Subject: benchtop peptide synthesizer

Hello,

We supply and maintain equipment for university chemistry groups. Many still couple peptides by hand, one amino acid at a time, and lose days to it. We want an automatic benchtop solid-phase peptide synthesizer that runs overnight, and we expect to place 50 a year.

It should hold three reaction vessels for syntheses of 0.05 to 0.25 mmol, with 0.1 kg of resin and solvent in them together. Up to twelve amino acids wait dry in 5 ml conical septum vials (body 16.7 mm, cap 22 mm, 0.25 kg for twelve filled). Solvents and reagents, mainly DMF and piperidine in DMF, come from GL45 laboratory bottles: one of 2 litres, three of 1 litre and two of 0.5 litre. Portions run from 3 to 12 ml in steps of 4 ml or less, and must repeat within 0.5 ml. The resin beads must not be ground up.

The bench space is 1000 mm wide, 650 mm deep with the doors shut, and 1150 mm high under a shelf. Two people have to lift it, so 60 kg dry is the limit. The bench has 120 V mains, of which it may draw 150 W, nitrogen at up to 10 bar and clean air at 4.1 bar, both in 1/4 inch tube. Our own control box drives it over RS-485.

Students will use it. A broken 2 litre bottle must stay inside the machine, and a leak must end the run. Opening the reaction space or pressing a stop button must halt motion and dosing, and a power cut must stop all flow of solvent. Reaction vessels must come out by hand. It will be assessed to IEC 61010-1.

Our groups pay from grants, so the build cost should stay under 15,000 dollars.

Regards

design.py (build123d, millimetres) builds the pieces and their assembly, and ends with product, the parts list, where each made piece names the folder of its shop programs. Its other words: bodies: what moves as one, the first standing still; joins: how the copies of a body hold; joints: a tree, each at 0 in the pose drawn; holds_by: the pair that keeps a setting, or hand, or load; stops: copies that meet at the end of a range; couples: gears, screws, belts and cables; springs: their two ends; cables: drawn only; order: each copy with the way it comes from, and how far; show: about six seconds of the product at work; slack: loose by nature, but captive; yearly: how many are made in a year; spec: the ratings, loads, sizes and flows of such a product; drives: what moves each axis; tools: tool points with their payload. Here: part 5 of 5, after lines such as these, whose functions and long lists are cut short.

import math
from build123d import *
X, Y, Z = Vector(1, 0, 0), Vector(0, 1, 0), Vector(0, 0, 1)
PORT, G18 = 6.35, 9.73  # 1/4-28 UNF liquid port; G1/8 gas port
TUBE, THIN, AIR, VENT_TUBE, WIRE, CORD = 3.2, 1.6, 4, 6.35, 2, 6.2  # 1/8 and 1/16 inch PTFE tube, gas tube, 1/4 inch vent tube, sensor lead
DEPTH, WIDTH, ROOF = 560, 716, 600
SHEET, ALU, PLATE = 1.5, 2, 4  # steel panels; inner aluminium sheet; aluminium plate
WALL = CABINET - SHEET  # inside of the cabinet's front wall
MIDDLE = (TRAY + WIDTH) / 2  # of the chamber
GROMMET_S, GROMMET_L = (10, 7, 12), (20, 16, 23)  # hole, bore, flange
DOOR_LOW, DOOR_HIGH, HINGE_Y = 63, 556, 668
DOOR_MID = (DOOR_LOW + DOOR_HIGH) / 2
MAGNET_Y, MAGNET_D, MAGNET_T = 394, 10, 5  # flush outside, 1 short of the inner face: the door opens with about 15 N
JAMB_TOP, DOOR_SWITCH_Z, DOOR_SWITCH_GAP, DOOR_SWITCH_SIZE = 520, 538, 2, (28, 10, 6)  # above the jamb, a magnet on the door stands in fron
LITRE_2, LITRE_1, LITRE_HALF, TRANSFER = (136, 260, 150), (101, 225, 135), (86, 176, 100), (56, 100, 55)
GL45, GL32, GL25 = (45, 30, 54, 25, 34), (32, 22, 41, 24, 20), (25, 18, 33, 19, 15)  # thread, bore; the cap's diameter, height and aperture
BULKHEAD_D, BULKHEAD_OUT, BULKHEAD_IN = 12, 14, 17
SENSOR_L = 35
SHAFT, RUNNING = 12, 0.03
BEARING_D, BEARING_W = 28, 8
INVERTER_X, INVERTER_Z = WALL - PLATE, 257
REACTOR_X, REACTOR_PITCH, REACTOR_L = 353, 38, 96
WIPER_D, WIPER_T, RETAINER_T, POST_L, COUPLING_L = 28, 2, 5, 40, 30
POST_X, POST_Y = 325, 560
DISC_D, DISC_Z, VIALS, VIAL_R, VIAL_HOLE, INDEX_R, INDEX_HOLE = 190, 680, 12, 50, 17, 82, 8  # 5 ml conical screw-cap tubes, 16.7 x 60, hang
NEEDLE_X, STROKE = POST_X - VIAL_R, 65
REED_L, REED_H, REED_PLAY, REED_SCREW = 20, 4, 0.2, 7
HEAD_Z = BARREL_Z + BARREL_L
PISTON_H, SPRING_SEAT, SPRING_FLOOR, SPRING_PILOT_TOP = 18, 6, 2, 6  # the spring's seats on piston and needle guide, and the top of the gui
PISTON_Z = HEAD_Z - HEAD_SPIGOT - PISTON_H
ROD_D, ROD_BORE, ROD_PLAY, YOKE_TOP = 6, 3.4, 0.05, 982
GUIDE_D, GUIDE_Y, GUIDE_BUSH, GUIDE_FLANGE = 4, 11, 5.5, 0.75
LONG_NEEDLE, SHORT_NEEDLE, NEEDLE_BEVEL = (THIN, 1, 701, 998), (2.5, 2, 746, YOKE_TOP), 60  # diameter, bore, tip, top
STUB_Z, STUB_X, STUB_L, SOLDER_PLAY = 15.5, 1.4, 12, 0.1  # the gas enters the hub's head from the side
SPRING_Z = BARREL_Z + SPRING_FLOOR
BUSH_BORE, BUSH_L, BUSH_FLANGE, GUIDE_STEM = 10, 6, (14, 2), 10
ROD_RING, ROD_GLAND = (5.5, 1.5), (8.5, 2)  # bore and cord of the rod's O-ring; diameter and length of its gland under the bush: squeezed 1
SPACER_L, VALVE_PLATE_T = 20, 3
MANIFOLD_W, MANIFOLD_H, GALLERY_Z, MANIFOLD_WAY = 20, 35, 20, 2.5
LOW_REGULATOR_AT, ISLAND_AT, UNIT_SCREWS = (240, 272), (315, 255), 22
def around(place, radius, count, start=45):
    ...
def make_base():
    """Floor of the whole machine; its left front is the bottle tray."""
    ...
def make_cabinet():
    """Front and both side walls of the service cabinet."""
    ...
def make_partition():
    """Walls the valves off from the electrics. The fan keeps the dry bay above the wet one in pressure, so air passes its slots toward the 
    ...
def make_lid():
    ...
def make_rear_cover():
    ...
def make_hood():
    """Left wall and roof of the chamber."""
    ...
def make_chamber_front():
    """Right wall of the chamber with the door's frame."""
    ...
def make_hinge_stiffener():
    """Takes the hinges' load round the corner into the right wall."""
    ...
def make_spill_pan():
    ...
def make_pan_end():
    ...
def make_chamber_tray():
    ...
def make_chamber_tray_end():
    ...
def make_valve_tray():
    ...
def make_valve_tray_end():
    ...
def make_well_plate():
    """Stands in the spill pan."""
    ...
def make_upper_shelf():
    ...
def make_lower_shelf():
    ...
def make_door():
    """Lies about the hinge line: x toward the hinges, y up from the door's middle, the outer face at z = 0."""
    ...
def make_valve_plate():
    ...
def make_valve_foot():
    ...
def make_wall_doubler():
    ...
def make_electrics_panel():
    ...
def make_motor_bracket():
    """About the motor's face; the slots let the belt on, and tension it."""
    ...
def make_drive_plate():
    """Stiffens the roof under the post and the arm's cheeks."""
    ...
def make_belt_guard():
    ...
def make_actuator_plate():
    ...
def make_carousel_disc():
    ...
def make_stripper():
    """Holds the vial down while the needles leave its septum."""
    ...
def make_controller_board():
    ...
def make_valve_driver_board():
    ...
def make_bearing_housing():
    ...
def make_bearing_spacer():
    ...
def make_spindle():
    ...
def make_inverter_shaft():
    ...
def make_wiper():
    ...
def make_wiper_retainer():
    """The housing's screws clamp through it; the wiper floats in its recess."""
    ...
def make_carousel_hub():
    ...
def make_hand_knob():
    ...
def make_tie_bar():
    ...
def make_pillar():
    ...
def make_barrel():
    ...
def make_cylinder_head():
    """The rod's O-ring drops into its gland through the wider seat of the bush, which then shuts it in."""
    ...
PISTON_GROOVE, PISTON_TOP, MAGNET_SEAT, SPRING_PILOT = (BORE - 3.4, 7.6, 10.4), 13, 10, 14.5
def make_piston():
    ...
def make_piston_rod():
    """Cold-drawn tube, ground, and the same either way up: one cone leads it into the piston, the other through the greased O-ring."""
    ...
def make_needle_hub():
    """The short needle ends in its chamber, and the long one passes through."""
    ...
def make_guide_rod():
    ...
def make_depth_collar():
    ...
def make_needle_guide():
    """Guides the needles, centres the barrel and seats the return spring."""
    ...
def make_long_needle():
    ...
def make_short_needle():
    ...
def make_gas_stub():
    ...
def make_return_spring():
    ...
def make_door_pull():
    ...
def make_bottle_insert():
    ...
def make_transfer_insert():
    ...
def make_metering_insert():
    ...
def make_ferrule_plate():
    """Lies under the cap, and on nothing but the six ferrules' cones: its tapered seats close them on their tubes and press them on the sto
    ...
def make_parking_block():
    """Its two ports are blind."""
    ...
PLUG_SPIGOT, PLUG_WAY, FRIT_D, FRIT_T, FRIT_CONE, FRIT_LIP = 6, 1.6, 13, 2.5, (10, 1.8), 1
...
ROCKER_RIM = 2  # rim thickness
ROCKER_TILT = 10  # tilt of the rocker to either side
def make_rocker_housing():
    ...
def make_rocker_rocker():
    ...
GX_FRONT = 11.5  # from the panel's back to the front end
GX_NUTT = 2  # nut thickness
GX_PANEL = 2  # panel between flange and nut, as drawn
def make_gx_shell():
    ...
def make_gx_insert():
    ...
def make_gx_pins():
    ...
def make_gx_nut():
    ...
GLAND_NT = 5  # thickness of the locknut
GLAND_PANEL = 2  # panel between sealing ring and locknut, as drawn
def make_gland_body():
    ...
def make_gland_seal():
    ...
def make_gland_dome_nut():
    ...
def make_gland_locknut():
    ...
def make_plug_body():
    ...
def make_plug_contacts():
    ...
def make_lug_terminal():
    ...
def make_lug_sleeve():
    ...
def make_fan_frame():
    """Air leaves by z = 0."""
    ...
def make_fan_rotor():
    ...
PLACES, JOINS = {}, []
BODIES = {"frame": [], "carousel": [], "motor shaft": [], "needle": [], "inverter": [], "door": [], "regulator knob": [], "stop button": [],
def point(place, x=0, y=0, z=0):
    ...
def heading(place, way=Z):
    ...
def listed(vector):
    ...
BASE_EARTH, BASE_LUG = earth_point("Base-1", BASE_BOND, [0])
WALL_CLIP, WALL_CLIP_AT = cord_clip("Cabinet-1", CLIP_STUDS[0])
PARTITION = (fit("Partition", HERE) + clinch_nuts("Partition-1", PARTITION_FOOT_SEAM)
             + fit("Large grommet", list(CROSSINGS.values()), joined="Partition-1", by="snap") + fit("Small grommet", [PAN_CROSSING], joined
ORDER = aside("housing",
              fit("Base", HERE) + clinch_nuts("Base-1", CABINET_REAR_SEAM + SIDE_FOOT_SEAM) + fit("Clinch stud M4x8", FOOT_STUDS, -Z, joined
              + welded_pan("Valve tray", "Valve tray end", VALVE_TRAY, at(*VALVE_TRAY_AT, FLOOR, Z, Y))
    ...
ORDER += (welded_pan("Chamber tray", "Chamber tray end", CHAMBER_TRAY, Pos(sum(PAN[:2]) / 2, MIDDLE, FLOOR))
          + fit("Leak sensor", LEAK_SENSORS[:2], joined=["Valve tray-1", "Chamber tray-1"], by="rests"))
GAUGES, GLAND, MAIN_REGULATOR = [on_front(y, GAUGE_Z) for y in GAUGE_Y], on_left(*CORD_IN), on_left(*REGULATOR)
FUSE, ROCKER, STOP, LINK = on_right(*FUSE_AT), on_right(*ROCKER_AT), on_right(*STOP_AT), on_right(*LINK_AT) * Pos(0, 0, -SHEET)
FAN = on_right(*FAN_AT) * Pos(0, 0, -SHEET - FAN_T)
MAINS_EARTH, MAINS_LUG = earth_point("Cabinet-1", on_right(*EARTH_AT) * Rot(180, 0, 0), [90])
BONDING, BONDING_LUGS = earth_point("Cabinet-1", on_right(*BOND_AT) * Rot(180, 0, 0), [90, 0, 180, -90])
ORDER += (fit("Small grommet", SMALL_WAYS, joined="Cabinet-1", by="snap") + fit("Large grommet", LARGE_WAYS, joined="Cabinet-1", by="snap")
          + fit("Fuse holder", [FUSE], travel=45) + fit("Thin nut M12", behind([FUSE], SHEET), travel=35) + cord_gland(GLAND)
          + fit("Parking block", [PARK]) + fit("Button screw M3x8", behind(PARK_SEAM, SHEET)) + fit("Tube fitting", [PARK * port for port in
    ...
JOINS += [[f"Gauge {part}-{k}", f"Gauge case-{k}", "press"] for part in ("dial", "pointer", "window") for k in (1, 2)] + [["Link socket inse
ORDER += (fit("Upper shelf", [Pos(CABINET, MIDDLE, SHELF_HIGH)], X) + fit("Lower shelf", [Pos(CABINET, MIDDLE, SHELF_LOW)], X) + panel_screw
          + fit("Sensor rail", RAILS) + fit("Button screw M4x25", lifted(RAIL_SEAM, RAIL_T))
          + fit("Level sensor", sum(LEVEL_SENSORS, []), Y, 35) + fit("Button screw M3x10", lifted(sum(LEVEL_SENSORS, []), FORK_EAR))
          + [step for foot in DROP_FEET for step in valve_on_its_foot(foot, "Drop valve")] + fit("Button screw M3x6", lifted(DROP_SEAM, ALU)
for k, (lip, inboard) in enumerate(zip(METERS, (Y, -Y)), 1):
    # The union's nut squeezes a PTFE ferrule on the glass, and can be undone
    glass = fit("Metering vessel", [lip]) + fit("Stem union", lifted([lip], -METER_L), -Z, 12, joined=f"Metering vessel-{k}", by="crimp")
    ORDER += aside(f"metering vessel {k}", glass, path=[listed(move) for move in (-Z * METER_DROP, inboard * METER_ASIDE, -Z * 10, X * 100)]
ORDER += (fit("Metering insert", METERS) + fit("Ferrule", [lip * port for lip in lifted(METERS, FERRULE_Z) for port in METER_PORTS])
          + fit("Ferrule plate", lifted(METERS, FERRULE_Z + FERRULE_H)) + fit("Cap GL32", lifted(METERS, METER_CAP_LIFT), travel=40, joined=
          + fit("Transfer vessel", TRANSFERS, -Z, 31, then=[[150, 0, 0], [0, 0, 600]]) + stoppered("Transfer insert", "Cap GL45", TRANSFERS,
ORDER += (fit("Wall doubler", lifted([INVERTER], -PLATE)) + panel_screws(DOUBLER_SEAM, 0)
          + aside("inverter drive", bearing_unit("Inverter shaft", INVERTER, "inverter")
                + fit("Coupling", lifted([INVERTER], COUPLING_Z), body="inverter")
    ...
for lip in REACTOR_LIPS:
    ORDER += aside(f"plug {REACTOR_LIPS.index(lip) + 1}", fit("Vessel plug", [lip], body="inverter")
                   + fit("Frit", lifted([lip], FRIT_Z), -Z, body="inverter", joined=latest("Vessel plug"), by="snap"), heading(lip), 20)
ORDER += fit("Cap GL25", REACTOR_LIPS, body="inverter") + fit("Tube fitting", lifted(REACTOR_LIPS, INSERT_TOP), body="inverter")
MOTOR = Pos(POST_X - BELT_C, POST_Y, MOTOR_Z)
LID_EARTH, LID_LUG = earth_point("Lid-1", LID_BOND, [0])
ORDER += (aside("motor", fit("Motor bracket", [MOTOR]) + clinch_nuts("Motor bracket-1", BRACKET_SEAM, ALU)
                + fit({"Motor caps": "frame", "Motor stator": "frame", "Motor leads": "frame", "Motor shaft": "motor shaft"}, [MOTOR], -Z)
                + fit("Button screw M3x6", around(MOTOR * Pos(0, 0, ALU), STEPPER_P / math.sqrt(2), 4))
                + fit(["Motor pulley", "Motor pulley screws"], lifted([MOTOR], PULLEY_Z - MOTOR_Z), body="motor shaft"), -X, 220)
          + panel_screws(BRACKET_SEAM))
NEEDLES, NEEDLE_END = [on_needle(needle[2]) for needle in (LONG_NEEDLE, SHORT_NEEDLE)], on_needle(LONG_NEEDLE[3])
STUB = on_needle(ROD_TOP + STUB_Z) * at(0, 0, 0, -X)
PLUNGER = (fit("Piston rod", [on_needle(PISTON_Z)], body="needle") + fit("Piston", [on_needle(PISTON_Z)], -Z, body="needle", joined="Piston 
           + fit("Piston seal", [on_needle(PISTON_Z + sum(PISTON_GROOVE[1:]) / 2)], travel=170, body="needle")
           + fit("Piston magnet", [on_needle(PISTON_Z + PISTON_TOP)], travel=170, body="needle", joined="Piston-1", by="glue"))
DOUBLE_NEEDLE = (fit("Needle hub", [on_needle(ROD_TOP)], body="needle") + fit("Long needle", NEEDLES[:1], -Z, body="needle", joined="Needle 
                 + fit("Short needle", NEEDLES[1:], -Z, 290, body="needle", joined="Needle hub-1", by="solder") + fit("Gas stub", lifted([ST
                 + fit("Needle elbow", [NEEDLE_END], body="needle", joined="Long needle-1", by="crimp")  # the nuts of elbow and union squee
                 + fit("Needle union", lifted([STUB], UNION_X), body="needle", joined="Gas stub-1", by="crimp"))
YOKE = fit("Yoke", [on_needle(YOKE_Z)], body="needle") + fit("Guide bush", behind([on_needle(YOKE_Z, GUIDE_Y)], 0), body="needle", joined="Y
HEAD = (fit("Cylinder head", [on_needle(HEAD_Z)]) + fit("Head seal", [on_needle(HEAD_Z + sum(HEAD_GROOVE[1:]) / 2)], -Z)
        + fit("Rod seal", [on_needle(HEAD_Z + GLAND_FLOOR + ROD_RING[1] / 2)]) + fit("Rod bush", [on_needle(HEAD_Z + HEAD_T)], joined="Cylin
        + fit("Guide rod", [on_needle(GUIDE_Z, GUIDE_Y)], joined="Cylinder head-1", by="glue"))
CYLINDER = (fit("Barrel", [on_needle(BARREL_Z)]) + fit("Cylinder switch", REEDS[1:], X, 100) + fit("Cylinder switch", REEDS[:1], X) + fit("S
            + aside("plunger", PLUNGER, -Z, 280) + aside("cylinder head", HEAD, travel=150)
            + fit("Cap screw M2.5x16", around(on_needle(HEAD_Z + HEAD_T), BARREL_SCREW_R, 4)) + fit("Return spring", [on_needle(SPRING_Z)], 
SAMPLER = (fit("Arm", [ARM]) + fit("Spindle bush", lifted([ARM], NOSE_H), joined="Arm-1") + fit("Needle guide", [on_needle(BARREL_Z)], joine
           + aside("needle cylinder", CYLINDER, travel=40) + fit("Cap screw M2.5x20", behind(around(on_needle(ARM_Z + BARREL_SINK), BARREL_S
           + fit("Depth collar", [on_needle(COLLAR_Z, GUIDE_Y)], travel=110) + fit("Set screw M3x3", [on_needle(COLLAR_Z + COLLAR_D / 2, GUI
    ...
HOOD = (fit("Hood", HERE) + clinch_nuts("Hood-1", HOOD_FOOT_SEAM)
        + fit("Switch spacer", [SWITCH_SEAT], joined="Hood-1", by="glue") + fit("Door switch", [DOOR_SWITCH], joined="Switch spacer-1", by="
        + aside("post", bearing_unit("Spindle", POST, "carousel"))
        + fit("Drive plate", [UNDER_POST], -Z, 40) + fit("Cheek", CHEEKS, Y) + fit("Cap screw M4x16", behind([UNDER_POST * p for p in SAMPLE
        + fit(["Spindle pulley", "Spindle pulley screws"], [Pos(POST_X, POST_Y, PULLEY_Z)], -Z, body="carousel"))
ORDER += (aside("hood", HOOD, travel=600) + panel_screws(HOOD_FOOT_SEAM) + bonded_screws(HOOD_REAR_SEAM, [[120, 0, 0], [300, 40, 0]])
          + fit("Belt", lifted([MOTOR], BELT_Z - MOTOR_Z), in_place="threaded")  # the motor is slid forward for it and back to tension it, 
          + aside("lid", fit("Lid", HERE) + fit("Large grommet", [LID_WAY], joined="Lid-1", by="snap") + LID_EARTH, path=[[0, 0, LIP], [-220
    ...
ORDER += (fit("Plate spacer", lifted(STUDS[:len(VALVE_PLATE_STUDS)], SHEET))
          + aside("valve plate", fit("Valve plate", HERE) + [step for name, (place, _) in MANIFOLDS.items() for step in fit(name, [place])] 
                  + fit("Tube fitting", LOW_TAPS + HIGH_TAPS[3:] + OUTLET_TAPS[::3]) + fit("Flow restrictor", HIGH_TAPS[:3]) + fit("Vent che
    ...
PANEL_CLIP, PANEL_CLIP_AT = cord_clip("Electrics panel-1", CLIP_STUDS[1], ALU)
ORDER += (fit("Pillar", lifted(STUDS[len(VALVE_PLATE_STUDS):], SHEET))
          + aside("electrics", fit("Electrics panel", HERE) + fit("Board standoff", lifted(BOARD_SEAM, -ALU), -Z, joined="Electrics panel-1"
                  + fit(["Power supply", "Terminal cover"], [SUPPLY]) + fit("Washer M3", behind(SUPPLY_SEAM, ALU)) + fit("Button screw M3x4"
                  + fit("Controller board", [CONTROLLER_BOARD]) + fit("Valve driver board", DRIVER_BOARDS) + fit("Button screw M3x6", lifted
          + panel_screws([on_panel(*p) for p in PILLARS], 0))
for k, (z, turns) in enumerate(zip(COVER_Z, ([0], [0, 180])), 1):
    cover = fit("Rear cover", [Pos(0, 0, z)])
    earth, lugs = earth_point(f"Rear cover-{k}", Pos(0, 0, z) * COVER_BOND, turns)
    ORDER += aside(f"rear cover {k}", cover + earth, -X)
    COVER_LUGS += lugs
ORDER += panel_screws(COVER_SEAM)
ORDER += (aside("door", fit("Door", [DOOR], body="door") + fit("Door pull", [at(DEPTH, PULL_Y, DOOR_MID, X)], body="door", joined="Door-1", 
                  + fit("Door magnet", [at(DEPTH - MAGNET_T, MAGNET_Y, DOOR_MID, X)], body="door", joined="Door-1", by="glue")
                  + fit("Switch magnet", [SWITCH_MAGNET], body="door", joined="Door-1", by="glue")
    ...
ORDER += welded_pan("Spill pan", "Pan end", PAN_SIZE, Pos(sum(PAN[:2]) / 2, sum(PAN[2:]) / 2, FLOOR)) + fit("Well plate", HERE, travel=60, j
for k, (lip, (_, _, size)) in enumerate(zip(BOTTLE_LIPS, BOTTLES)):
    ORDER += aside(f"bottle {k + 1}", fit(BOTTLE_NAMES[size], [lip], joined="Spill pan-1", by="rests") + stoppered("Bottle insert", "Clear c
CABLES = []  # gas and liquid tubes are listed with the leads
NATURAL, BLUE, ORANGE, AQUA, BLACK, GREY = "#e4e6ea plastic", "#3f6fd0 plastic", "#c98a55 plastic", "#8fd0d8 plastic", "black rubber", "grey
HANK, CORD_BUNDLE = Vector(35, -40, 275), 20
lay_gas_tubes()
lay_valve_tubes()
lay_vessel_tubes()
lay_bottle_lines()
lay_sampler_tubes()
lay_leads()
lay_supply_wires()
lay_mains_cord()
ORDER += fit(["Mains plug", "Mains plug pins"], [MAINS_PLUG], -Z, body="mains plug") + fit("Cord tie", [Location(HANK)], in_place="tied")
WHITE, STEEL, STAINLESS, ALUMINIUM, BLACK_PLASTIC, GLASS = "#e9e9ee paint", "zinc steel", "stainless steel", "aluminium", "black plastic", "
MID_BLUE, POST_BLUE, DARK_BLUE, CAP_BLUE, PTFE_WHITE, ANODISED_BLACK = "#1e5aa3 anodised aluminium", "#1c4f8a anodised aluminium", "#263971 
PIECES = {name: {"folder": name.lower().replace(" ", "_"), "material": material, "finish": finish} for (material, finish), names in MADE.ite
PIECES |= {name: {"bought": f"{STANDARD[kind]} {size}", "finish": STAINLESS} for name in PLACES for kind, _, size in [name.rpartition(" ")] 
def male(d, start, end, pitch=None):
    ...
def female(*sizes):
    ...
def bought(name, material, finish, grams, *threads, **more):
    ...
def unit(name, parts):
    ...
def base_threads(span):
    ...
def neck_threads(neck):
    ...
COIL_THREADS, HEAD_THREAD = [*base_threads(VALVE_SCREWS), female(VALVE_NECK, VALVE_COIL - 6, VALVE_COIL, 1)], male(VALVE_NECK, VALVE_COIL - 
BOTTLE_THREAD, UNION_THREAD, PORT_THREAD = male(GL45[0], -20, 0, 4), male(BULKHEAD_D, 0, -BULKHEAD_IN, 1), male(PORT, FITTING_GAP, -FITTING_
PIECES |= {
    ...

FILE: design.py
    "Piston seal": {"bought": "ORING 16x2", "material": "rubber NBR"}, "Head seal": {"bought": "ORING 17x1.5", "material": "rubber NBR"}, "Rod seal": {"bought": "ORING 5.5x1.5", "material": "rubber NBR"},
    "Holder ring": {"bought": "ORING 25x1.5", "material": "rubber EPDM"},
    "Door magnet": {"bought": "MAGNET 10x5", "finish": "black paint"},
    "Piston magnet": bought("ring magnet 16 x 10 x 3, magnetised along, neodymium", "neodymium", "nickel", 2.8),
    "Circlip": bought("shaft circlip DIN 471 12 x 1, groove 11.5 x 1.1", "spring steel", "blackened steel", 0.5, flexible=True),
    "Spindle bush": bought("flanged plain bush 12 x 14 x 12, flange 20, plastic", "filled pa6 with solid lubricant", "dark grey plastic", 0.9),
    "Rod bush": bought("flanged sintered bush 6 x 10 x 6, flange 14 x 2", "sintered bronze SINT-A50, oil-soaked", "bronze", 2.99),
    "Guide bush": bought("flanged plain bush 4 x 5.5 x 4, flange 9.5, plastic", "filled pa6 with solid lubricant", "dark grey plastic", 0.13),
    **unit("rubber foot 20 x 10, with M4 nut, 9 kg", {"Foot": ("rubber", BLACK, 2.7), "Foot nut": ("zinc steel", STEEL, 3, female(4, 0, FOOT_NUT_H))}),
    "Cord clip": bought("nylon P-clip 6 mm, 10 wide, M4, black", "pa6", BLACK_PLASTIC, 0.65, flexible=True),
    "Small grommet": bought("nylon snap-in grommet for a 10 mm hole, 1.5 mm panel", "pa66", BLACK_PLASTIC, 0.3),
    "Large grommet": bought("nylon snap-in grommet for a 20 mm hole, 1.5 mm panel", "pa66", BLACK_PLASTIC, 0.8),
    "Plate spacer": bought("hexagon standoff M4 x 20, female-female, 7 across flats, brass", "brass", "nickel", 5.57, female(4, 0, SPACER_L / 2), female(4, SPACER_L, SPACER_L / 2)),

    "Actuator post": bought("male-female hexagon standoff M4 x 40 + 8, 7 across flats, brass", "brass", "nickel", 14.43, male(4, -1.05, -8), female(4, POST_L, POST_L - 8)),
    "Toothed washer": bought("toothed lock washer DIN 6798 A 4.3", "spring steel", STEEL, 0.14),
    "Thumb screw": bought("knurled thumb screw M5 x 20, nylon", "pa66", PTFE_WHITE, 1.1, male(5, 0, -20)),
    "Belt": bought("timing belt round-tooth 2 mm, 6 wide, endless, 450 long, 225 teeth", "rubber", BLACK, 3.3, flexible=True),
    "Coupling": bought("jaw coupling 25 x 30, bores 12 and 10, 5 N m", "aluminium", ALUMINIUM, 30, *[female(4, (-flat - 0.5, 0, z), (-12.5, 0, z)) for z, flat in COUPLING_SCREWS]),
    "Bottle 2 l": bought("laboratory bottle 2000 ml, GL45, pressure-proof to 1.5 bar", "borosilicate glass", GLASS, 850, BOTTLE_THREAD),
    "Bottle 1 l": bought("laboratory bottle 1000 ml, GL45, pressure-proof to 1.5 bar", "borosilicate glass", GLASS, 520, BOTTLE_THREAD),
    "Bottle 500 ml": bought("laboratory bottle 500 ml, GL45, pressure-proof to 1.5 bar", "borosilicate glass", GLASS, 330, BOTTLE_THREAD),
    "Transfer vessel": bought("conical-bottom vessel 100 ml, GL45, with neck ring, pressure-proof to 1.5 bar", "borosilicate glass", GLASS, 110, BOTTLE_THREAD),
    "Metering vessel": bought("measuring tube 25 ml, GL32, with neck ring and 6 mm drain stem", "borosilicate glass", GLASS, 58, male(GL32[0], -17, 0, 4)),
    "Stem union": bought("compression union, 6 mm glass to 1/8 inch tube", "ptfe", PTFE_WHITE, 1.8),
    "Reaction vessel": bought("glass column 30 ml, GL25 at both ends", "borosilicate glass", GLASS, 38, male(GL25[0], 0, 14, 4), male(GL25[0], REACTOR_L - 14, REACTOR_L, 4)),
    "Cap GL45": bought("open screw cap GL45", "pp", CAP_BLUE, 17, neck_threads(GL45)),
    "Clear cap GL45": bought("open screw cap GL45, PFA", "pfa", GLASS, 40, neck_threads(GL45)),
    "Cap GL32": bought("open screw cap GL32", "pp", CAP_BLUE, 11, neck_threads(GL32)),
    "Cap GL25": bought("open screw cap GL25", "pp", CAP_BLUE, 7, neck_threads(GL25)),
    "Frit": bought("sintered PTFE frit 13 x 2.5, 20 micron", "ptfe", PTFE_WHITE, 0.6),
    "Tube fitting": bought("flat-bottom tube fitting 1/4-28, nut and ferrule, for 1/8 inch tube", "etfe", PTFE_WHITE, 0.8, PORT_THREAD),
    "Vent check valve": bought("duckbill check valve 1/4-28 flat-bottom, with nut and ferrule for 1/8 inch tube, opens at 5 mbar, FFKM in ETFE", "etfe", PTFE_WHITE, 1.9, PORT_THREAD),
    "Ferrule": bought("flangeless ferrule for 1/8 inch tube, flat-bottom, 60 degree cone", "ptfe", PTFE_WHITE, 0.09),
    "Flow restrictor": bought("flow restrictor 1/4-28 flat-bottom, with nut and ferrule for 1/8 inch tube, 0.1 mm jewel orifice behind a 10 micron screen", "etfe", PTFE_WHITE, 2, PORT_THREAD),
    "Needle elbow": bought("compression elbow for 1/16 inch tube, with nuts and ferrules, 7 bar", "etfe", PTFE_WHITE, 0.8),
    "Needle union": bought("compression union for 1/16 inch tube, with nuts and ferrules, 7 bar", "etfe", PTFE_WHITE, 0.6),
    "Push-in fitting": bought("push-in pneumatic fitting G1/8, 4 mm tube, straight, 10 bar", "brass", "nickel", 11, male(G18, 0, -6)),
    "Vent fitting": bought("push-in fitting G1/8, 1/4 inch tube, straight, PP with EPDM seals", "pp", PTFE_WHITE, 2, male(G18, 0, -6)),
    "Vent plug": bought("screw plug G1/8, PP with EPDM seal", "pp", PTFE_WHITE, 1.1, male(G18, 0, -6)),
    "Relief valve": bought("relief valve G1/8, free blow-off, opens at 1.2 bar, 40 l/min at 1.35 bar, stainless with EPDM seals", "stainless steel", STAINLESS, 20, male(G18, 0, -6)),
    "Air barb": bought("barbed swivel elbow M5 for 4 mm tube, with 0.3 mm orifice", "brass", "nickel", 3.3, male(5, 0, -4)),
    "Gas inlet": bought("bulkhead union M12 x 1, 1/4 inch to 4 mm tube, with 5 micron filter, 10 bar", "brass", "nickel", 22, UNION_THREAD),
    "Nitrogen inlet": bought("bulkhead union M12 x 1, 1/4 inch to 4 mm tube, with 5 micron filter and 0.6 mm restrictor, 10 bar", "brass", "nickel", 22, UNION_THREAD),
    "Vent union": bought("bulkhead union M12 x 1, 1/4 inch tube, PTFE", "ptfe", PTFE_WHITE, 6, UNION_THREAD),
    "Waste union": bought("bulkhead union M12 x 1, 1/4 inch to 1/8 inch tube, PTFE", "ptfe", PTFE_WHITE, 6, UNION_THREAD),
    "Vial regulator": bought("miniature pressure regulator, preset 0.3 bar, EPDM seals, push-in ports for 1/8 inch and 4 mm tube", "pbt", BLACK_PLASTIC, 70, *base_threads(UNIT_SCREWS)),
    "Air valves": bought("solenoid valve block, one 5/3 with pressure centre and one 3/2, three coils 24 V 1 W, 4 mm push-in ports, 7 bar", "aluminium", "grey plastic", 190, *base_threads(UNIT_SCREWS)),
    "Level sensor": bought("fork light barrier for liquid in clear tube, 24 mm gap, 24 V 20 mA, NPN open collector, on while dry, with lead", "pbt", BLACK_PLASTIC, 7),
    "Leak sensor": bought("optical leak sensor 20 x 12, PFA case, 24 V 20 mA, NPN open collector, on while dry, with lead", "pfa", PTFE_WHITE, 8),
    "Photo sensor": bought("diffuse photoelectric sensor M6, 24 V 20 mA, NPN open collector, 20 mm range, with lead", "stainless steel", STAINLESS, 6, male(6, 0, SENSOR_L)),
    "Cylinder switch": bought("reed switch for a T-slot, 24 V 50 mA, with lead", "pbt", BLACK_PLASTIC, 0.6, female(2, (REED_SCREW, 0, REED_H), (REED_SCREW, 0, REED_PLAY))),
    "Door switch": bought("self-adhesive reed switch 28 x 10 x 6, two contacts 24 V 0.5 A, with four-core lead", "abs", PTFE_WHITE, 2.5),
    "Switch spacer": bought("self-adhesive spacer 28 x 10 x 12, for mounting a reed contact on steel", "abs", PTFE_WHITE, 3.5),
    "Switch magnet": bought("self-adhesive bar magnet in a case 28 x 10 x 6, 5 mm range", "abs", PTFE_WHITE, 4),
    "Fuse holder": bought("panel fuse holder 5 x 20, 250 V, with fuse T 3.15 A", "pbt", BLACK_PLASTIC, 7, male(BULKHEAD_D, 0, -10, 1)),
    **unit("3-way PTFE solenoid valve 24 V 4.2 W, 1.5 mm orifice, 1.4 bar, with tube fittings", {"Valve coil": ("steel", STEEL, 59, *COIL_THREADS), "Valve head": ("ptfe", PTFE_WHITE, 18, HEAD_THREAD)}),
    **unit("3-way PTFE solenoid valve 24 V 4.2 W, 1.5 mm orifice, 1.4 bar, with tube fittings, the common one for 1/16 inch",
           {"Sampler valve coil": ("steel", STEEL, 59, *COIL_THREADS), "Sampler valve head": ("ptfe", PTFE_WHITE, 18, HEAD_THREAD)}),
    **unit("axial fan 60 x 60 x 25, 24 V, 38 m3/h", {"Fan frame": ("pbt, glass-filled", BLACK_PLASTIC, 37.7), "Fan rotor": ("pbt, glass-filled, on a steel ring magnet", "dark grey plastic", 26)}),
    **unit("2-way PTFE solenoid valve 24 V 4.2 W, normally closed, 1.5 mm orifice, 1.4 bar, with tube fittings", {"Drop valve coil": ("steel", STEEL, 55, *COIL_THREADS), "Drop valve head": ("ptfe", PTFE_WHITE, 16, HEAD_THREAD)}),
    **unit("panel pressure regulator 0.1 to 1.1 bar, flange 78, 4 mm push-in ports", {"Regulator body": ("aluminium", "black paint", 450), "Regulator knob": ("abs", BLACK_PLASTIC, 45)}),
    **unit("panel pressure gauge 40 mm, 0 to 2 bar, back entry, with clamp", {"Gauge case": ("steel", "chrome", 55, male(10, -GAUGE_BACK, -GAUGE_STEM, 1)), "Gauge dial": ("aluminium", "white paint", 1.3),
                                                                               "Gauge pointer": ("aluminium", "black paint", 0.1), "Gauge window": ("pc", GLASS, 1.2), "Gauge clamp": ("steel", STEEL, 14)}),
    **unit("pneumatic rotary actuator, rack and pinion, 180 degrees, 1.5 N m at 4.1 bar, with cushions, two meter-out throttles and two reed switches", {"Actuator case": ("aluminium", ALUMINIUM, 620), "Actuator shaft": ("steel", STEEL, 30)}),
    **unit("NEMA stepper motor 17, 42 x 48, D shaft 5, 0.55 N m at 2 A", {
        "Motor caps": ("aluminium", ALUMINIUM, 53.2, *[female(3, p.position, point(p, z=-STEPPER_DEEP)) for p in around(Location(), STEPPER_P / math.sqrt(2), 4)]),
        "Motor stator": ("steel", "black paint", 312.6), "Motor shaft": ("steel", STEEL, 4.1), "Motor leads": ("copper", "red plastic", 0.23)}),
    **unit("timing pulley GT2, 20 teeth, 6 mm belt, bore 5", {
        "Motor pulley": ("aluminium 6061", ALUMINIUM, 6, *[female(3, way * 2.5 + Z * 3.5, way * 8 + Z * 3.5) for way in (X, Y)]),
        "Motor pulley screws": ("steel 45H", "blackened steel", 0.45, *[male(3, way * r + Z * 3.5, way * (r + 5) + Z * 3.5) for way, r in ((X, 2.5), (Y, 2))])}),
    **unit("timing pulley GT2, 60 teeth, 6 mm belt, bore 8", {
        "Spindle pulley": ("aluminium 6061", ALUMINIUM, 31.5, *[female(4, way * 4 + Z * 3.5, way * 10 + Z * 3.5) for way in (X, Y)]),
        "Spindle pulley screws": ("steel 45H", "blackened steel", 0.85, *[male(4, way * r + Z * 3.5, way * (r + 5) + Z * 3.5) for way, r in ((X, 3.5), (Y, 4))])}),
    **unit("torque hinge 40 x 40, right, 0.5 N m, for M4", {"Hinge fixed leaf": ("zinc die-cast", "black paint", 32.5), "Hinge moving leaf": ("zinc die-cast", "black paint", 26.6), "Hinge pin": ("stainless steel 303", STAINLESS, 6)}),
    **unit("enclosed power supply 24 V 150 W, 6.5 A, 159 x 97 x 30", {"Power supply": ("aluminium", ALUMINIUM, 480, *[female(3, (x, y, 0), (x, y, PSU_SCREW_IN)) for x, y in PSU_HOLES]), "Terminal cover": ("pc", GLASS, 2)}),
    **unit("emergency stop button 22 mm, 40 mm head, twist release, 2 NC", {"Stop button body": ("pa6", "yellow plastic", 14, male(22, -13, -0.5, 1.5)), "Stop button head": ("pa6", "red plastic", 14),
                                                                             "Stop button nut": ("pa6", GREY, 4, female(22, -ESTOP_PANEL - ESTOP_NUT_H, -ESTOP_PANEL, 1.5)), "Stop button contacts": ("pa6", GREY, 28)}),
    **unit("rectangular rocker switch 21 x 24, cut-out 19.2 x 22, 2-pole, 6 A", {"Mains switch": ("pa66", BLACK_PLASTIC, 4.9), "Mains rocker": ("pa66", BLACK_PLASTIC, 1.6)}),
    **unit("GX aviation connector, 16 mm panel socket, 4 pins, 125 V, 5 A", {"Link socket shell": ("zinc alloy, nickel plated", "nickel", 9.6, male(16, 0, GX_FRONT, 1)), "Link socket insert": ("phenolic", BLACK_PLASTIC, 1.2),
                                                                              "Link socket pins": ("brass, silver plated", "brass", 1), "Link socket nut": ("brass, nickel plated", "nickel", 1.4, female(16, GX_PANEL, GX_PANEL + GX_NUTT, 1))}),
    **unit("cable gland M12 x 1.5, cable 3.5 to 7 mm, nylon, IP68", {"Gland body": ("pa6", BLACK_PLASTIC, 2, male(12, 1, -7, 1.5)), "Gland seal": ("rubber", BLACK, 0.6), "Gland dome nut": ("pa6", BLACK_PLASTIC, 1.3),
                                                                      "Gland locknut": ("pa6", BLACK_PLASTIC, 1, female(12, -GLAND_PANEL, -GLAND_PANEL - GLAND_NT, 1.5))}),
    **unit("NEMA mains plug 5-15P, 2.2 m cord SVT 18/3, 10 A", {"Mains plug": ("pvc", BLACK_PLASTIC, 20), "Mains plug pins": ("brass", "nickel", 7)}),
    "Cord tie": bought("nylon cord tie 2.5 wide", "pa66", BLACK_PLASTIC, 0.3, flexible=True),
    **unit("crimp ring terminal M4, red, 0.5-1.5 mm2", {"Earth lug": ("copper, tinned", "tin", 0.56), "Lug sleeve": ("pvc", "red plastic", 0.08)}),
}


def placed(name, piece):
    return [place * piece for place in PLACES[name]]


if __name__ == "__main__":
    assembly = Compound(children=[
        *placed("Base", make_base()),  # Base
        *placed("Clinch nut M4", make_clinch_nut(4, 7.9, 2)),  # Clinch nut M4
        *placed("Foot", make_foot()),  # Foot
        *placed("Foot nut", make_ring(FOOT_NUT_D, 4, FOOT_NUT_H)),  # Foot nut
        *placed("Clinch stud M4x8", make_stud(8)),  # Clinch stud M4x8
        *placed("Valve tray", make_valve_tray()),  # Valve tray
        *placed("Valve tray end", make_valve_tray_end()),  # Valve tray end
        *placed("Chamber tray", make_chamber_tray()),  # Chamber tray
        *placed("Chamber tray end", make_chamber_tray_end()),  # Chamber tray end
        *placed("Leak sensor", make_leak_sensor()),  # Leak sensor
        *placed("Button screw M4x8", make_button_screw(4, 8)),  # Button screw M4x8
        *placed("Cabinet", make_cabinet()),  # Cabinet
        *placed("Clinch nut M3", make_clinch_nut(3, 6.3, 1.5)),  # Clinch nut M3
        *placed("Clinch stud M4", make_stud(10)),  # Clinch stud M4
        *placed("Partition", make_partition()),  # Partition
        *placed("Cord clip", make_cord_clip()),  # Cord clip
        *placed("Toothed washer", make_ring(8, 4.3, 0.5)),  # Toothed washer
        *placed("Earth lug", make_lug_terminal()),  # Earth lug
        *placed("Lug sleeve", make_lug_sleeve()),  # Lug sleeve
        *placed("Nut M4", make_nut(4, 7, 3.2)),  # Nut M4
        *placed("Small grommet", make_grommet(GROMMET_S)),  # Small grommet
        *placed("Large grommet", make_grommet(GROMMET_L)),  # Large grommet
        *placed("Nitrogen inlet", make_bulkhead(AIR)),  # Nitrogen inlet
        *placed("Gas inlet", make_bulkhead(AIR)),  # Gas inlet
        *placed("Vent union", make_bulkhead(VENT_TUBE)),  # Vent union
        *placed("Waste union", make_bulkhead(TUBE)),  # Waste union
        *placed("Parking block", make_parking_block()),  # Parking block
        *placed("Fan frame", make_fan_frame()),  # Fan frame
        *placed("Fan rotor", make_fan_rotor()),  # Fan rotor
        *placed("Fuse holder", make_fuse_holder()),  # Fuse holder
        *placed("Thin nut M12", make_nut(12, 18, 6)),  # Thin nut M12
        *placed("Gland body", make_gland_body()),  # Gland body
        *placed("Gland seal", make_gland_seal()),  # Gland seal
        *placed("Gland dome nut", make_gland_dome_nut()),  # Gland dome nut
        *placed("Gland locknut", make_gland_locknut()),  # Gland locknut
        *placed("Regulator body", make_regulator_body()),  # Regulator body
        *placed("Regulator knob", make_regulator_knob()),  # Regulator knob
        *placed("Button screw M4x12", make_button_screw(4, 12)),  # Button screw M4x12
        *placed("Gauge case", make_gauge_case()),  # Gauge case
        *placed("Gauge dial", make_gauge_dial()),  # Gauge dial
        *placed("Gauge pointer", make_gauge_pointer()),  # Gauge pointer
        *placed("Gauge window", make_gauge_window()),  # Gauge window
        *placed("Gauge clamp", make_gauge_clamp()),  # Gauge clamp
        *placed("Thin nut M10", make_nut(10, 16, 5)),  # Thin nut M10
        *placed("Mains switch", make_rocker_housing()),  # Mains switch
        *placed("Mains rocker", make_rocker_rocker()),  # Mains rocker
        *placed("Stop button body", make_estop_body()),  # Stop button body
        *placed("Stop button head", make_estop_head()),  # Stop button head
        *placed("Stop button nut", make_estop_nut()),  # Stop button nut
        *placed("Stop button contacts", make_estop_contacts()),  # Stop button contacts
        *placed("Link socket shell", make_gx_shell()),  # Link socket shell
        *placed("Link socket insert", make_gx_insert()),  # Link socket insert
        *placed("Link socket pins", make_gx_pins()),  # Link socket pins
        *placed("Link socket nut", make_gx_nut()),  # Link socket nut
        *placed("Upper shelf", make_upper_shelf()),  # Upper shelf
        *placed("Lower shelf", make_lower_shelf()),  # Lower shelf
        *placed("Sensor rail", make_sensor_rail()),  # Sensor rail
        *placed("Button screw M4x25", make_button_screw(4, 25)),  # Button screw M4x25
        *placed("Level sensor", make_level_sensor()),  # Level sensor
        *placed("Button screw M3x10", make_button_screw(3, 10)),  # Button screw M3x10
        *placed("Photo sensor", make_photo_sensor()),  # Photo sensor
        *placed("Thin nut M6", make_nut(6, 10, 3)),  # Thin nut M6
        *placed("Metering vessel", make_metering_vessel()),  # Metering vessel
        *placed("Metering insert", make_metering_insert()),  # Metering insert
        *placed("Ferrule", make_ferrule()),  # Ferrule
        *placed("Ferrule plate", make_ferrule_plate()),  # Ferrule plate
        *placed("Cap GL32", make_screw_cap(GL32)),  # Cap GL32
        *placed("Stem union", make_stem_union()),  # Stem union
        *placed("Transfer vessel", make_transfer_vessel()),  # Transfer vessel
        *placed("Transfer insert", make_transfer_insert()),  # Transfer insert
        *placed("Cap GL45", make_screw_cap(GL45)),  # Cap GL45
        *placed("Tube fitting", make_tube_fitting()),  # Tube fitting
        *placed("Drop valve coil", make_valve_coil()),  # Drop valve coil
        *placed("Drop valve head", make_valve_head()),  # Drop valve head
        *placed("Button screw M3x6", make_button_screw(3, 6)),  # Button screw M3x6
        *placed("Wall doubler", make_wall_doubler()),  # Wall doubler
        *placed("Inverter shaft", make_inverter_shaft()),  # Inverter shaft
        *placed("Circlip", make_circlip_ring()),  # Circlip
        *placed("Bearing inner ring", make_ring(17.1, SHAFT, BEARING_W)),  # Bearing inner ring
        *placed("Bearing outer ring", make_outer_ring()),  # Bearing outer ring
        *placed("Bearing spacer", make_bearing_spacer()),  # Bearing spacer
        *placed("Bearing housing", make_bearing_housing()),  # Bearing housing
        *placed("Coupling", make_coupling()),  # Coupling
        *placed("Actuator post", make_actuator_post()),  # Actuator post
        *placed("Actuator plate", make_actuator_plate()),  # Actuator plate
        *placed("Countersunk screw M4x10", make_countersunk_screw(4, 10)),  # Countersunk screw M4x10
        *placed("Actuator case", make_actuator_case()),  # Actuator case
        *placed("Actuator shaft", make_actuator_shaft()),  # Actuator shaft
        *placed("Cap screw M5x45", make_cap_screw(5, 45)),  # Cap screw M5x45
        *placed("Lock nut M5", make_lock_nut(5, 8, 4.7, 6.2)),  # Lock nut M5
        *placed("Set screw M4x6", make_set_screw(4, 6)),  # Set screw M4x6
        *placed("Wiper", make_wiper()),  # Wiper
        *placed("Wiper retainer", make_wiper_retainer()),  # Wiper retainer
        *placed("Button screw M4x20", make_button_screw(4, 20)),  # Button screw M4x20
        *placed("Vessel holder", make_vessel_holder()),  # Vessel holder
        *placed("Washer M4", make_ring(9, 4.3, 0.8)),  # Washer M4
        *placed("Cap screw M4x20", make_cap_screw(4, 20)),  # Cap screw M4x20
        *placed("Holder ring", make_o_ring(GL25[0], 1.5)),  # Holder ring
        *placed("Reaction vessel", make_reaction_vessel()),  # Reaction vessel
        *placed("Thumb screw", make_thumb_screw()),  # Thumb screw
        *placed("Vessel plug", make_vessel_plug()),  # Vessel plug
        *placed("Frit", make_ring(FRIT_D, 0, FRIT_T)),  # Frit
        *placed("Cap GL25", make_screw_cap(GL25)),  # Cap GL25
        *placed("Motor bracket", make_motor_bracket()),  # Motor bracket
        *placed("Motor caps", make_stepper_caps()),  # Motor caps
        *placed("Motor stator", make_stepper_stator()),  # Motor stator
        *placed("Motor leads", make_stepper_leads()),  # Motor leads
        *placed("Motor shaft", make_stepper_shaft()),  # Motor shaft
        *placed("Motor pulley", make_pinion_pulley()),  # Motor pulley
        *placed("Motor pulley screws", make_pinion_set_screws()),  # Motor pulley screws
        *placed("Lid", make_lid()),  # Lid
        *placed("Piston rod", make_piston_rod()),  # Piston rod
        *placed("Piston", make_piston()),  # Piston
        *placed("Piston seal", make_o_ring(16, 2)),  # Piston seal
        *placed("Piston magnet", make_ring(16, MAGNET_SEAT, 3)),  # Piston magnet
        *placed("Needle hub", make_needle_hub()),  # Needle hub
        *placed("Long needle", make_long_needle()),  # Long needle
        *placed("Short needle", make_short_needle()),  # Short needle
        *placed("Gas stub", make_gas_stub()),  # Gas stub
        *placed("Needle elbow", make_needle_elbow()),  # Needle elbow
        *placed("Needle union", make_needle_union()),  # Needle union
        *placed("Yoke", make_yoke()),  # Yoke
        *placed("Guide bush", make_flanged_bush(GUIDE_D, GUIDE_BUSH, 4, 9.5, GUIDE_FLANGE)),  # Guide bush
        *placed("Cylinder head", make_cylinder_head()),  # Cylinder head
        *placed("Head seal", make_o_ring(17, 1.5)),  # Head seal
        *placed("Rod seal", make_o_ring(*ROD_RING)),  # Rod seal
        *placed("Rod bush", make_flanged_bush(ROD_D, BUSH_BORE, BUSH_L, *BUSH_FLANGE)),  # Rod bush
        *placed("Guide rod", make_guide_rod()),  # Guide rod
        *placed("Barrel", make_barrel()),  # Barrel
        *placed("Cap screw M2.5x16", make_cap_screw(2.5, 16)),  # Cap screw M2.5x16
        *placed("Return spring", make_return_spring()),  # Return spring
        *placed("Arm", make_arm()),  # Arm
        *placed("Spindle bush", make_flanged_bush(SHAFT, NOSE_BUSH, 12, 20)),  # Spindle bush
        *placed("Needle guide", make_needle_guide()),  # Needle guide
        *placed("Cap screw M2.5x20", make_cap_screw(2.5, 20)),  # Cap screw M2.5x20
        *placed("Depth collar", make_depth_collar()),  # Depth collar
        *placed("Set screw M3x3", make_set_screw(3, 3)),  # Set screw M3x3
        *placed("Set screw M3x6", make_set_screw(3, 6)),  # Set screw M3x6
        *placed("Air barb", make_barb()),  # Air barb
        *placed("Cylinder switch", make_cylinder_switch()),  # Cylinder switch
        *placed("Set screw M2x3", make_set_screw(2, 3)),  # Set screw M2x3
        *placed("Stripper", make_stripper()),  # Stripper
        *placed("Button screw M3x8", make_button_screw(3, 8)),  # Button screw M3x8
        *placed("Hood", make_hood()),  # Hood
        *placed("Switch spacer", make_switch_spacer()),  # Switch spacer
        *placed("Door switch", make_reed_switch(*DOOR_SWITCH_SIZE)),  # Door switch
        *placed("Spindle", make_spindle()),  # Spindle
        *placed("Drive plate", make_drive_plate()),  # Drive plate
        *placed("Cheek", make_cheek()),  # Cheek
        *placed("Cap screw M4x16", make_cap_screw(4, 16)),  # Cap screw M4x16
        *placed("Spindle pulley", make_wheel_pulley()),  # Spindle pulley
        *placed("Spindle pulley screws", make_wheel_set_screws()),  # Spindle pulley screws
        *placed("Belt", make_belt()),  # Belt
        *placed("Belt guard", make_belt_guard()),  # Belt guard
        *placed("Button screw M3x5", make_button_screw(3, 5)),  # Button screw M3x5
        *placed("Chamber front", make_chamber_front()),  # Chamber front
        *placed("Hinge stiffener", make_hinge_stiffener()),  # Hinge stiffener
        *placed("Carousel disc", make_carousel_disc()),  # Carousel disc
        *placed("Carousel hub", make_carousel_hub()),  # Carousel hub
        *placed("Cap screw M3x12", make_cap_screw(3, 12)),  # Cap screw M3x12
        *placed("Set screw M4x12", make_set_screw(4, 12)),  # Set screw M4x12
        *placed("Tie bar", make_tie_bar()),  # Tie bar
        *placed("Button screw M4x16", make_button_screw(4, 16)),  # Button screw M4x16
        *placed("Hand knob", make_hand_knob()),  # Hand knob
        *placed("Set screw M4x8", make_set_screw(4, 8)),  # Set screw M4x8
        *placed("Plate spacer", make_plate_spacer()),  # Plate spacer
        *placed("Valve plate", make_valve_plate()),  # Valve plate
        *placed("Nitrogen manifold", make_long_manifold()),  # Nitrogen manifold
        *placed("Vent manifold", make_long_manifold()),  # Vent manifold
        *placed("Short nitrogen manifold", make_short_manifold()),  # Short nitrogen manifold
        *placed("Short vent manifold", make_short_manifold()),  # Short vent manifold
        *placed("Vent check valve", make_tube_fitting(CHECK_H, MANIFOLD_WAY)),  # Vent check valve
        *placed("Flow restrictor", make_flow_restrictor()),  # Flow restrictor
        *placed("Push-in fitting", make_push_in(PUSH_IN_H)),  # Push-in fitting
        *placed("Vent fitting", make_push_in(PUSH_IN_H, VENT_TUBE)),  # Vent fitting
        *placed("Vent plug", make_end_plug()),  # Vent plug
        *placed("Relief valve", make_push_in(RELIEF_H)),  # Relief valve
        *placed("Valve foot", make_valve_foot()),  # Valve foot
        *placed("Valve coil", make_valve_coil()),  # Valve coil
        *placed("Valve head", make_valve_head(TUBE)),  # Valve head
        *placed("Sampler valve coil", make_valve_coil()),  # Sampler valve coil
        *placed("Sampler valve head", make_valve_head(THIN)),  # Sampler valve head

        *placed("Vial regulator", make_low_regulator()),  # Vial regulator
        *placed("Air valves", make_air_valves()),  # Air valves
        *placed("Pillar", make_pillar()),  # Pillar
        *placed("Electrics panel", make_electrics_panel()),  # Electrics panel
        *placed("Board standoff", make_board_standoff()),  # Board standoff
        *placed("Power supply", make_psu_supply()),  # Power supply
        *placed("Terminal cover", make_psu_terminal_cover()),  # Terminal cover
        *placed("Washer M3", make_ring(7, 3.2, 0.5)),  # Washer M3
        *placed("Button screw M3x4", make_button_screw(3, 4)),  # Button screw M3x4
        *placed("Controller board", make_controller_board()),  # Controller board
        *placed("Valve driver board", make_valve_driver_board()),  # Valve driver board
        *placed("Rear cover", make_rear_cover()),  # Rear cover
        *placed("Door", make_door()),  # Door
        *placed("Door pull", make_door_pull()),  # Door pull
        *placed("Door magnet", make_ring(MAGNET_D, 0, MAGNET_T)),  # Door magnet
        *placed("Switch magnet", make_reed_switch(*DOOR_SWITCH_SIZE)),  # Switch magnet
        *placed("Hinge fixed leaf", make_hinge_fixed_leaf()),  # Hinge fixed leaf
        *placed("Hinge pin", make_hinge_pin()),  # Hinge pin
        *placed("Hinge moving leaf", make_hinge_moving_leaf()),  # Hinge moving leaf
        *placed("Countersunk screw M4x18", make_countersunk_screw(4, 18)),  # Countersunk screw M4x18
        *placed("Lock nut M4", make_lock_nut(4, 7, 3.2, 5)),  # Lock nut M4
        *placed("Countersunk screw M4x12", make_countersunk_screw(4, 12)),  # Countersunk screw M4x12
        *placed("Spill pan", make_spill_pan()),  # Spill pan
        *placed("Pan end", make_pan_end()),  # Pan end
        *placed("Well plate", make_well_plate()),  # Well plate
        *placed("Bottle 2 l", make_bottle(LITRE_2)),  # Bottle 2 l
        *placed("Bottle insert", make_bottle_insert()),  # Bottle insert
        *placed("Bottle 1 l", make_bottle(LITRE_1)),  # Bottle 1 l
        *placed("Clear cap GL45", make_screw_cap(GL45)),  # Clear cap GL45
        *placed("Bottle 500 ml", make_bottle(LITRE_HALF)),  # Bottle 500 ml
        *placed("Mains plug", make_plug_body()),  # Mains plug
        *placed("Mains plug pins", make_plug_contacts()),  # Mains plug pins
        *placed("Cord tie", make_cable_tie(CORD_BUNDLE)),  # Cord tie
    ])

product = {
    "name": "Automated peptide synthesizer",
    "yearly": 50,
    "pieces": PIECES,
    "bodies": BODIES,
    "joins": JOINS,
    "joints": [
        {"name": "carousel", "type": "hinge", "on": "frame", "moves": "carousel", "at": [POST_X, POST_Y, DISC_Z], "axis": [0, 0, 1]},
        {"name": "motor", "type": "hinge", "on": "frame", "moves": "motor shaft", "at": listed(MOTOR.position), "axis": [0, 0, 1]},
        {"name": "needle", "type": "slide", "on": "frame", "moves": "needle", "at": [NEEDLE_X, POST_Y, HEAD_Z], "axis": [0, 0, -1], "range": [0, STROKE]},
        {"name": "inverter", "type": "hinge", "on": "frame", "moves": "inverter", "at": [WALL, MIDDLE, INVERTER_Z], "axis": [1, 0, 0], "range": [0, 180]},
        {"name": "door", "type": "hinge", "on": "frame", "moves": "door", "at": [DEPTH + HINGE_K / 2, HINGE_Y, DOOR_MID], "axis": [0, 0, 1], "range": [0, 180], "holds_by": ["Hinge fixed leaf-1", "Hinge moving leaf-1"]},
        {"name": "pressure", "type": "hinge", "on": "frame", "moves": "regulator knob", "at": listed(point(MAIN_REGULATOR, z=REGULATOR_NECK)), "axis": [0, 1, 0], "holds_by": ["Regulator body-1", "Regulator knob-1"]},
        {"name": "stop", "type": "slide", "on": "frame", "moves": "stop button", "at": listed(point(STOP, z=ESTOP_RISE)), "axis": [0, -1, 0], "range": [0, ESTOP_TRAVEL], "holds_by": ["Stop button body-1", "Stop button head-1"]},
        {"name": "mains", "type": "hinge", "on": "frame", "moves": "mains rocker", "at": listed(point(ROCKER, z=ROCKER_RIM / 2)), "axis": listed(heading(ROCKER, Y)), "range": [0, 2 * ROCKER_TILT], "holds_by": ["Mains switch-1", "Mains rocker-1"]},
        {"name": "fan", "type": "hinge", "on": "frame", "moves": "fan rotor", "at": listed(FAN.position), "axis": [0, 1, 0]},
        {"name": "plug", "type": "ball", "on": "frame", "moves": "mains plug", "at": listed(HANK), "axis": [0, 0, -1], "slack": True},
    ],
    "stops": [{"joint": "needle", "at": 0, "between": ["Piston-1", "Cylinder head-1"]}, {"joint": "needle", "at": STROKE, "between": ["Guide bush-1", "Depth collar-1"]}],
    "couples": [{"follows": "motor", "drive": "carousel", "between": ["Motor pulley-1", "Spindle pulley-1"], "belt": "Belt-1"}],
    "springs": [{"copy": "Return spring-1", "from": ["frame", [NEEDLE_X, POST_Y, SPRING_Z]], "to": ["needle", [NEEDLE_X, POST_Y, PISTON_Z + SPRING_SEAT]]}],
    "drives": [
        {"joint": "carousel", "by": ["Motor stator-1", "Motor shaft-1"], "rated": 0.8, "peak": 1.2, "speed": 90},  # 0.41 N m at 1.5 A, through 3 to 1
        {"joint": "needle", "by": ["Barrel-1", "Piston-1"], "rated": 52, "peak": 80, "speed": 70},  # 117 N at 4.1 bar, less the spring and 14 N for the seals
        {"joint": "inverter", "by": ["Actuator case-1", "Actuator shaft-1"], "rated": 1.5, "peak": 1.5, "speed": 180},
    ],
    "tools": [{"on": "Long needle-1", "at": listed(NEEDLES[0].position), "payload_kg": 0.02},
              {"on": "Carousel disc-1", "at": [NEEDLE_X, POST_Y, DISC_Z + PLATE], "payload_kg": 0.25},
              {"on": "Vessel holder-1", "at": [REACTOR_X, MIDDLE, INVERTER_Z], "payload_kg": 0.1}],
    # Mains, 120 V 1.5 A: plug, cord gland, fuse T 3.15 A in the live core, two-pole switch, power supply; earth to its own stud.
    # Earth straps run from a second stud to the supply, the base, the lid and both rear covers; toothed washers bond hood and chamber front. Two glands and two clips hold the cord.
    # 24 V 6.5 A from the power supply to the controller board, behind a 5 A fuse; there a 5 V 0.5 A converter feeds processor and logic.
    # 24 V switched: two 5 A relays in series feed the stepper driver (1.5 A fuse) and both valve driver boards (3 A fuse). Each relay is held through a contact of the door switch and one of the stop button.
    # They close without load: 40 ms later a MOSFET brings the rail up in 14 ms, which charges its 540 uF with 0.9 A.
    # The processor senses door, both coils, the rail behind each relay and behind the MOSFET. It lets the second relay close only once it has seen both open, and only when the control unit starts the run again.
    # Without this rail the 5/3 valve springs to its centre, which keeps both sides of the inverter under pressure: it stops, and starts its next stroke against its throttle. The needle rises, and the bottles vent.
    # Carousel stepper, 1.5 A a phase: DRV8825 on the controller board, four-core lead. It has no brake and no encoder; the home sensor has a controller input.
    # 26 liquid and gas valves (175 mA) and the three coils of the air valves (42 mA): a MOSFET (1.2 A) behind a 74HC595, and a twin lead each; 12 are on at most.
    # Twelve level sensors, three leak sensors, and the two switches each of needle and inverter: a 74HC165 input and a lead each. A leak, an overflow or a blown sensor fuse drops the second relay.
    # The controller turns the carousel only while the needle is sensed up; its firmware is left out
    # The control unit is a box of its own: its RS-485 link ends at the four-pin socket.
    "cables": CABLES,
    "order": ORDER,
    "show": [{"move": {"carousel": 90}, "seconds": 1}, {"move": {"needle": STROKE}, "seconds": 1}, {"move": {"needle": 0, "inverter": 180}, "seconds": 1.5},
             {"move": {"carousel": 180, "inverter": 0}, "seconds": 1}, {"move": {"door": 110}, "seconds": 1}, {"move": {"door": 0}, "seconds": 1}],
    "spec": {"grams": 45000,
             "volts": 120, "watts": 150,
             "flows": [{"of": "solvent", "bar": 1, "in": listed(point(NEEDLE_END, z=-1)), "out": listed(point(NEEDLES[0], z=3)), "bore": 0.8},
                       {"of": "nitrogen", "bar": 0.3, "in": listed(point(STUB, z=STUB_X + STUB_L - 1)), "out": listed(point(NEEDLES[1], y=(THIN + SHORT_NEEDLE[1]) / 4, z=3)), "bore": 0.15}]},
}
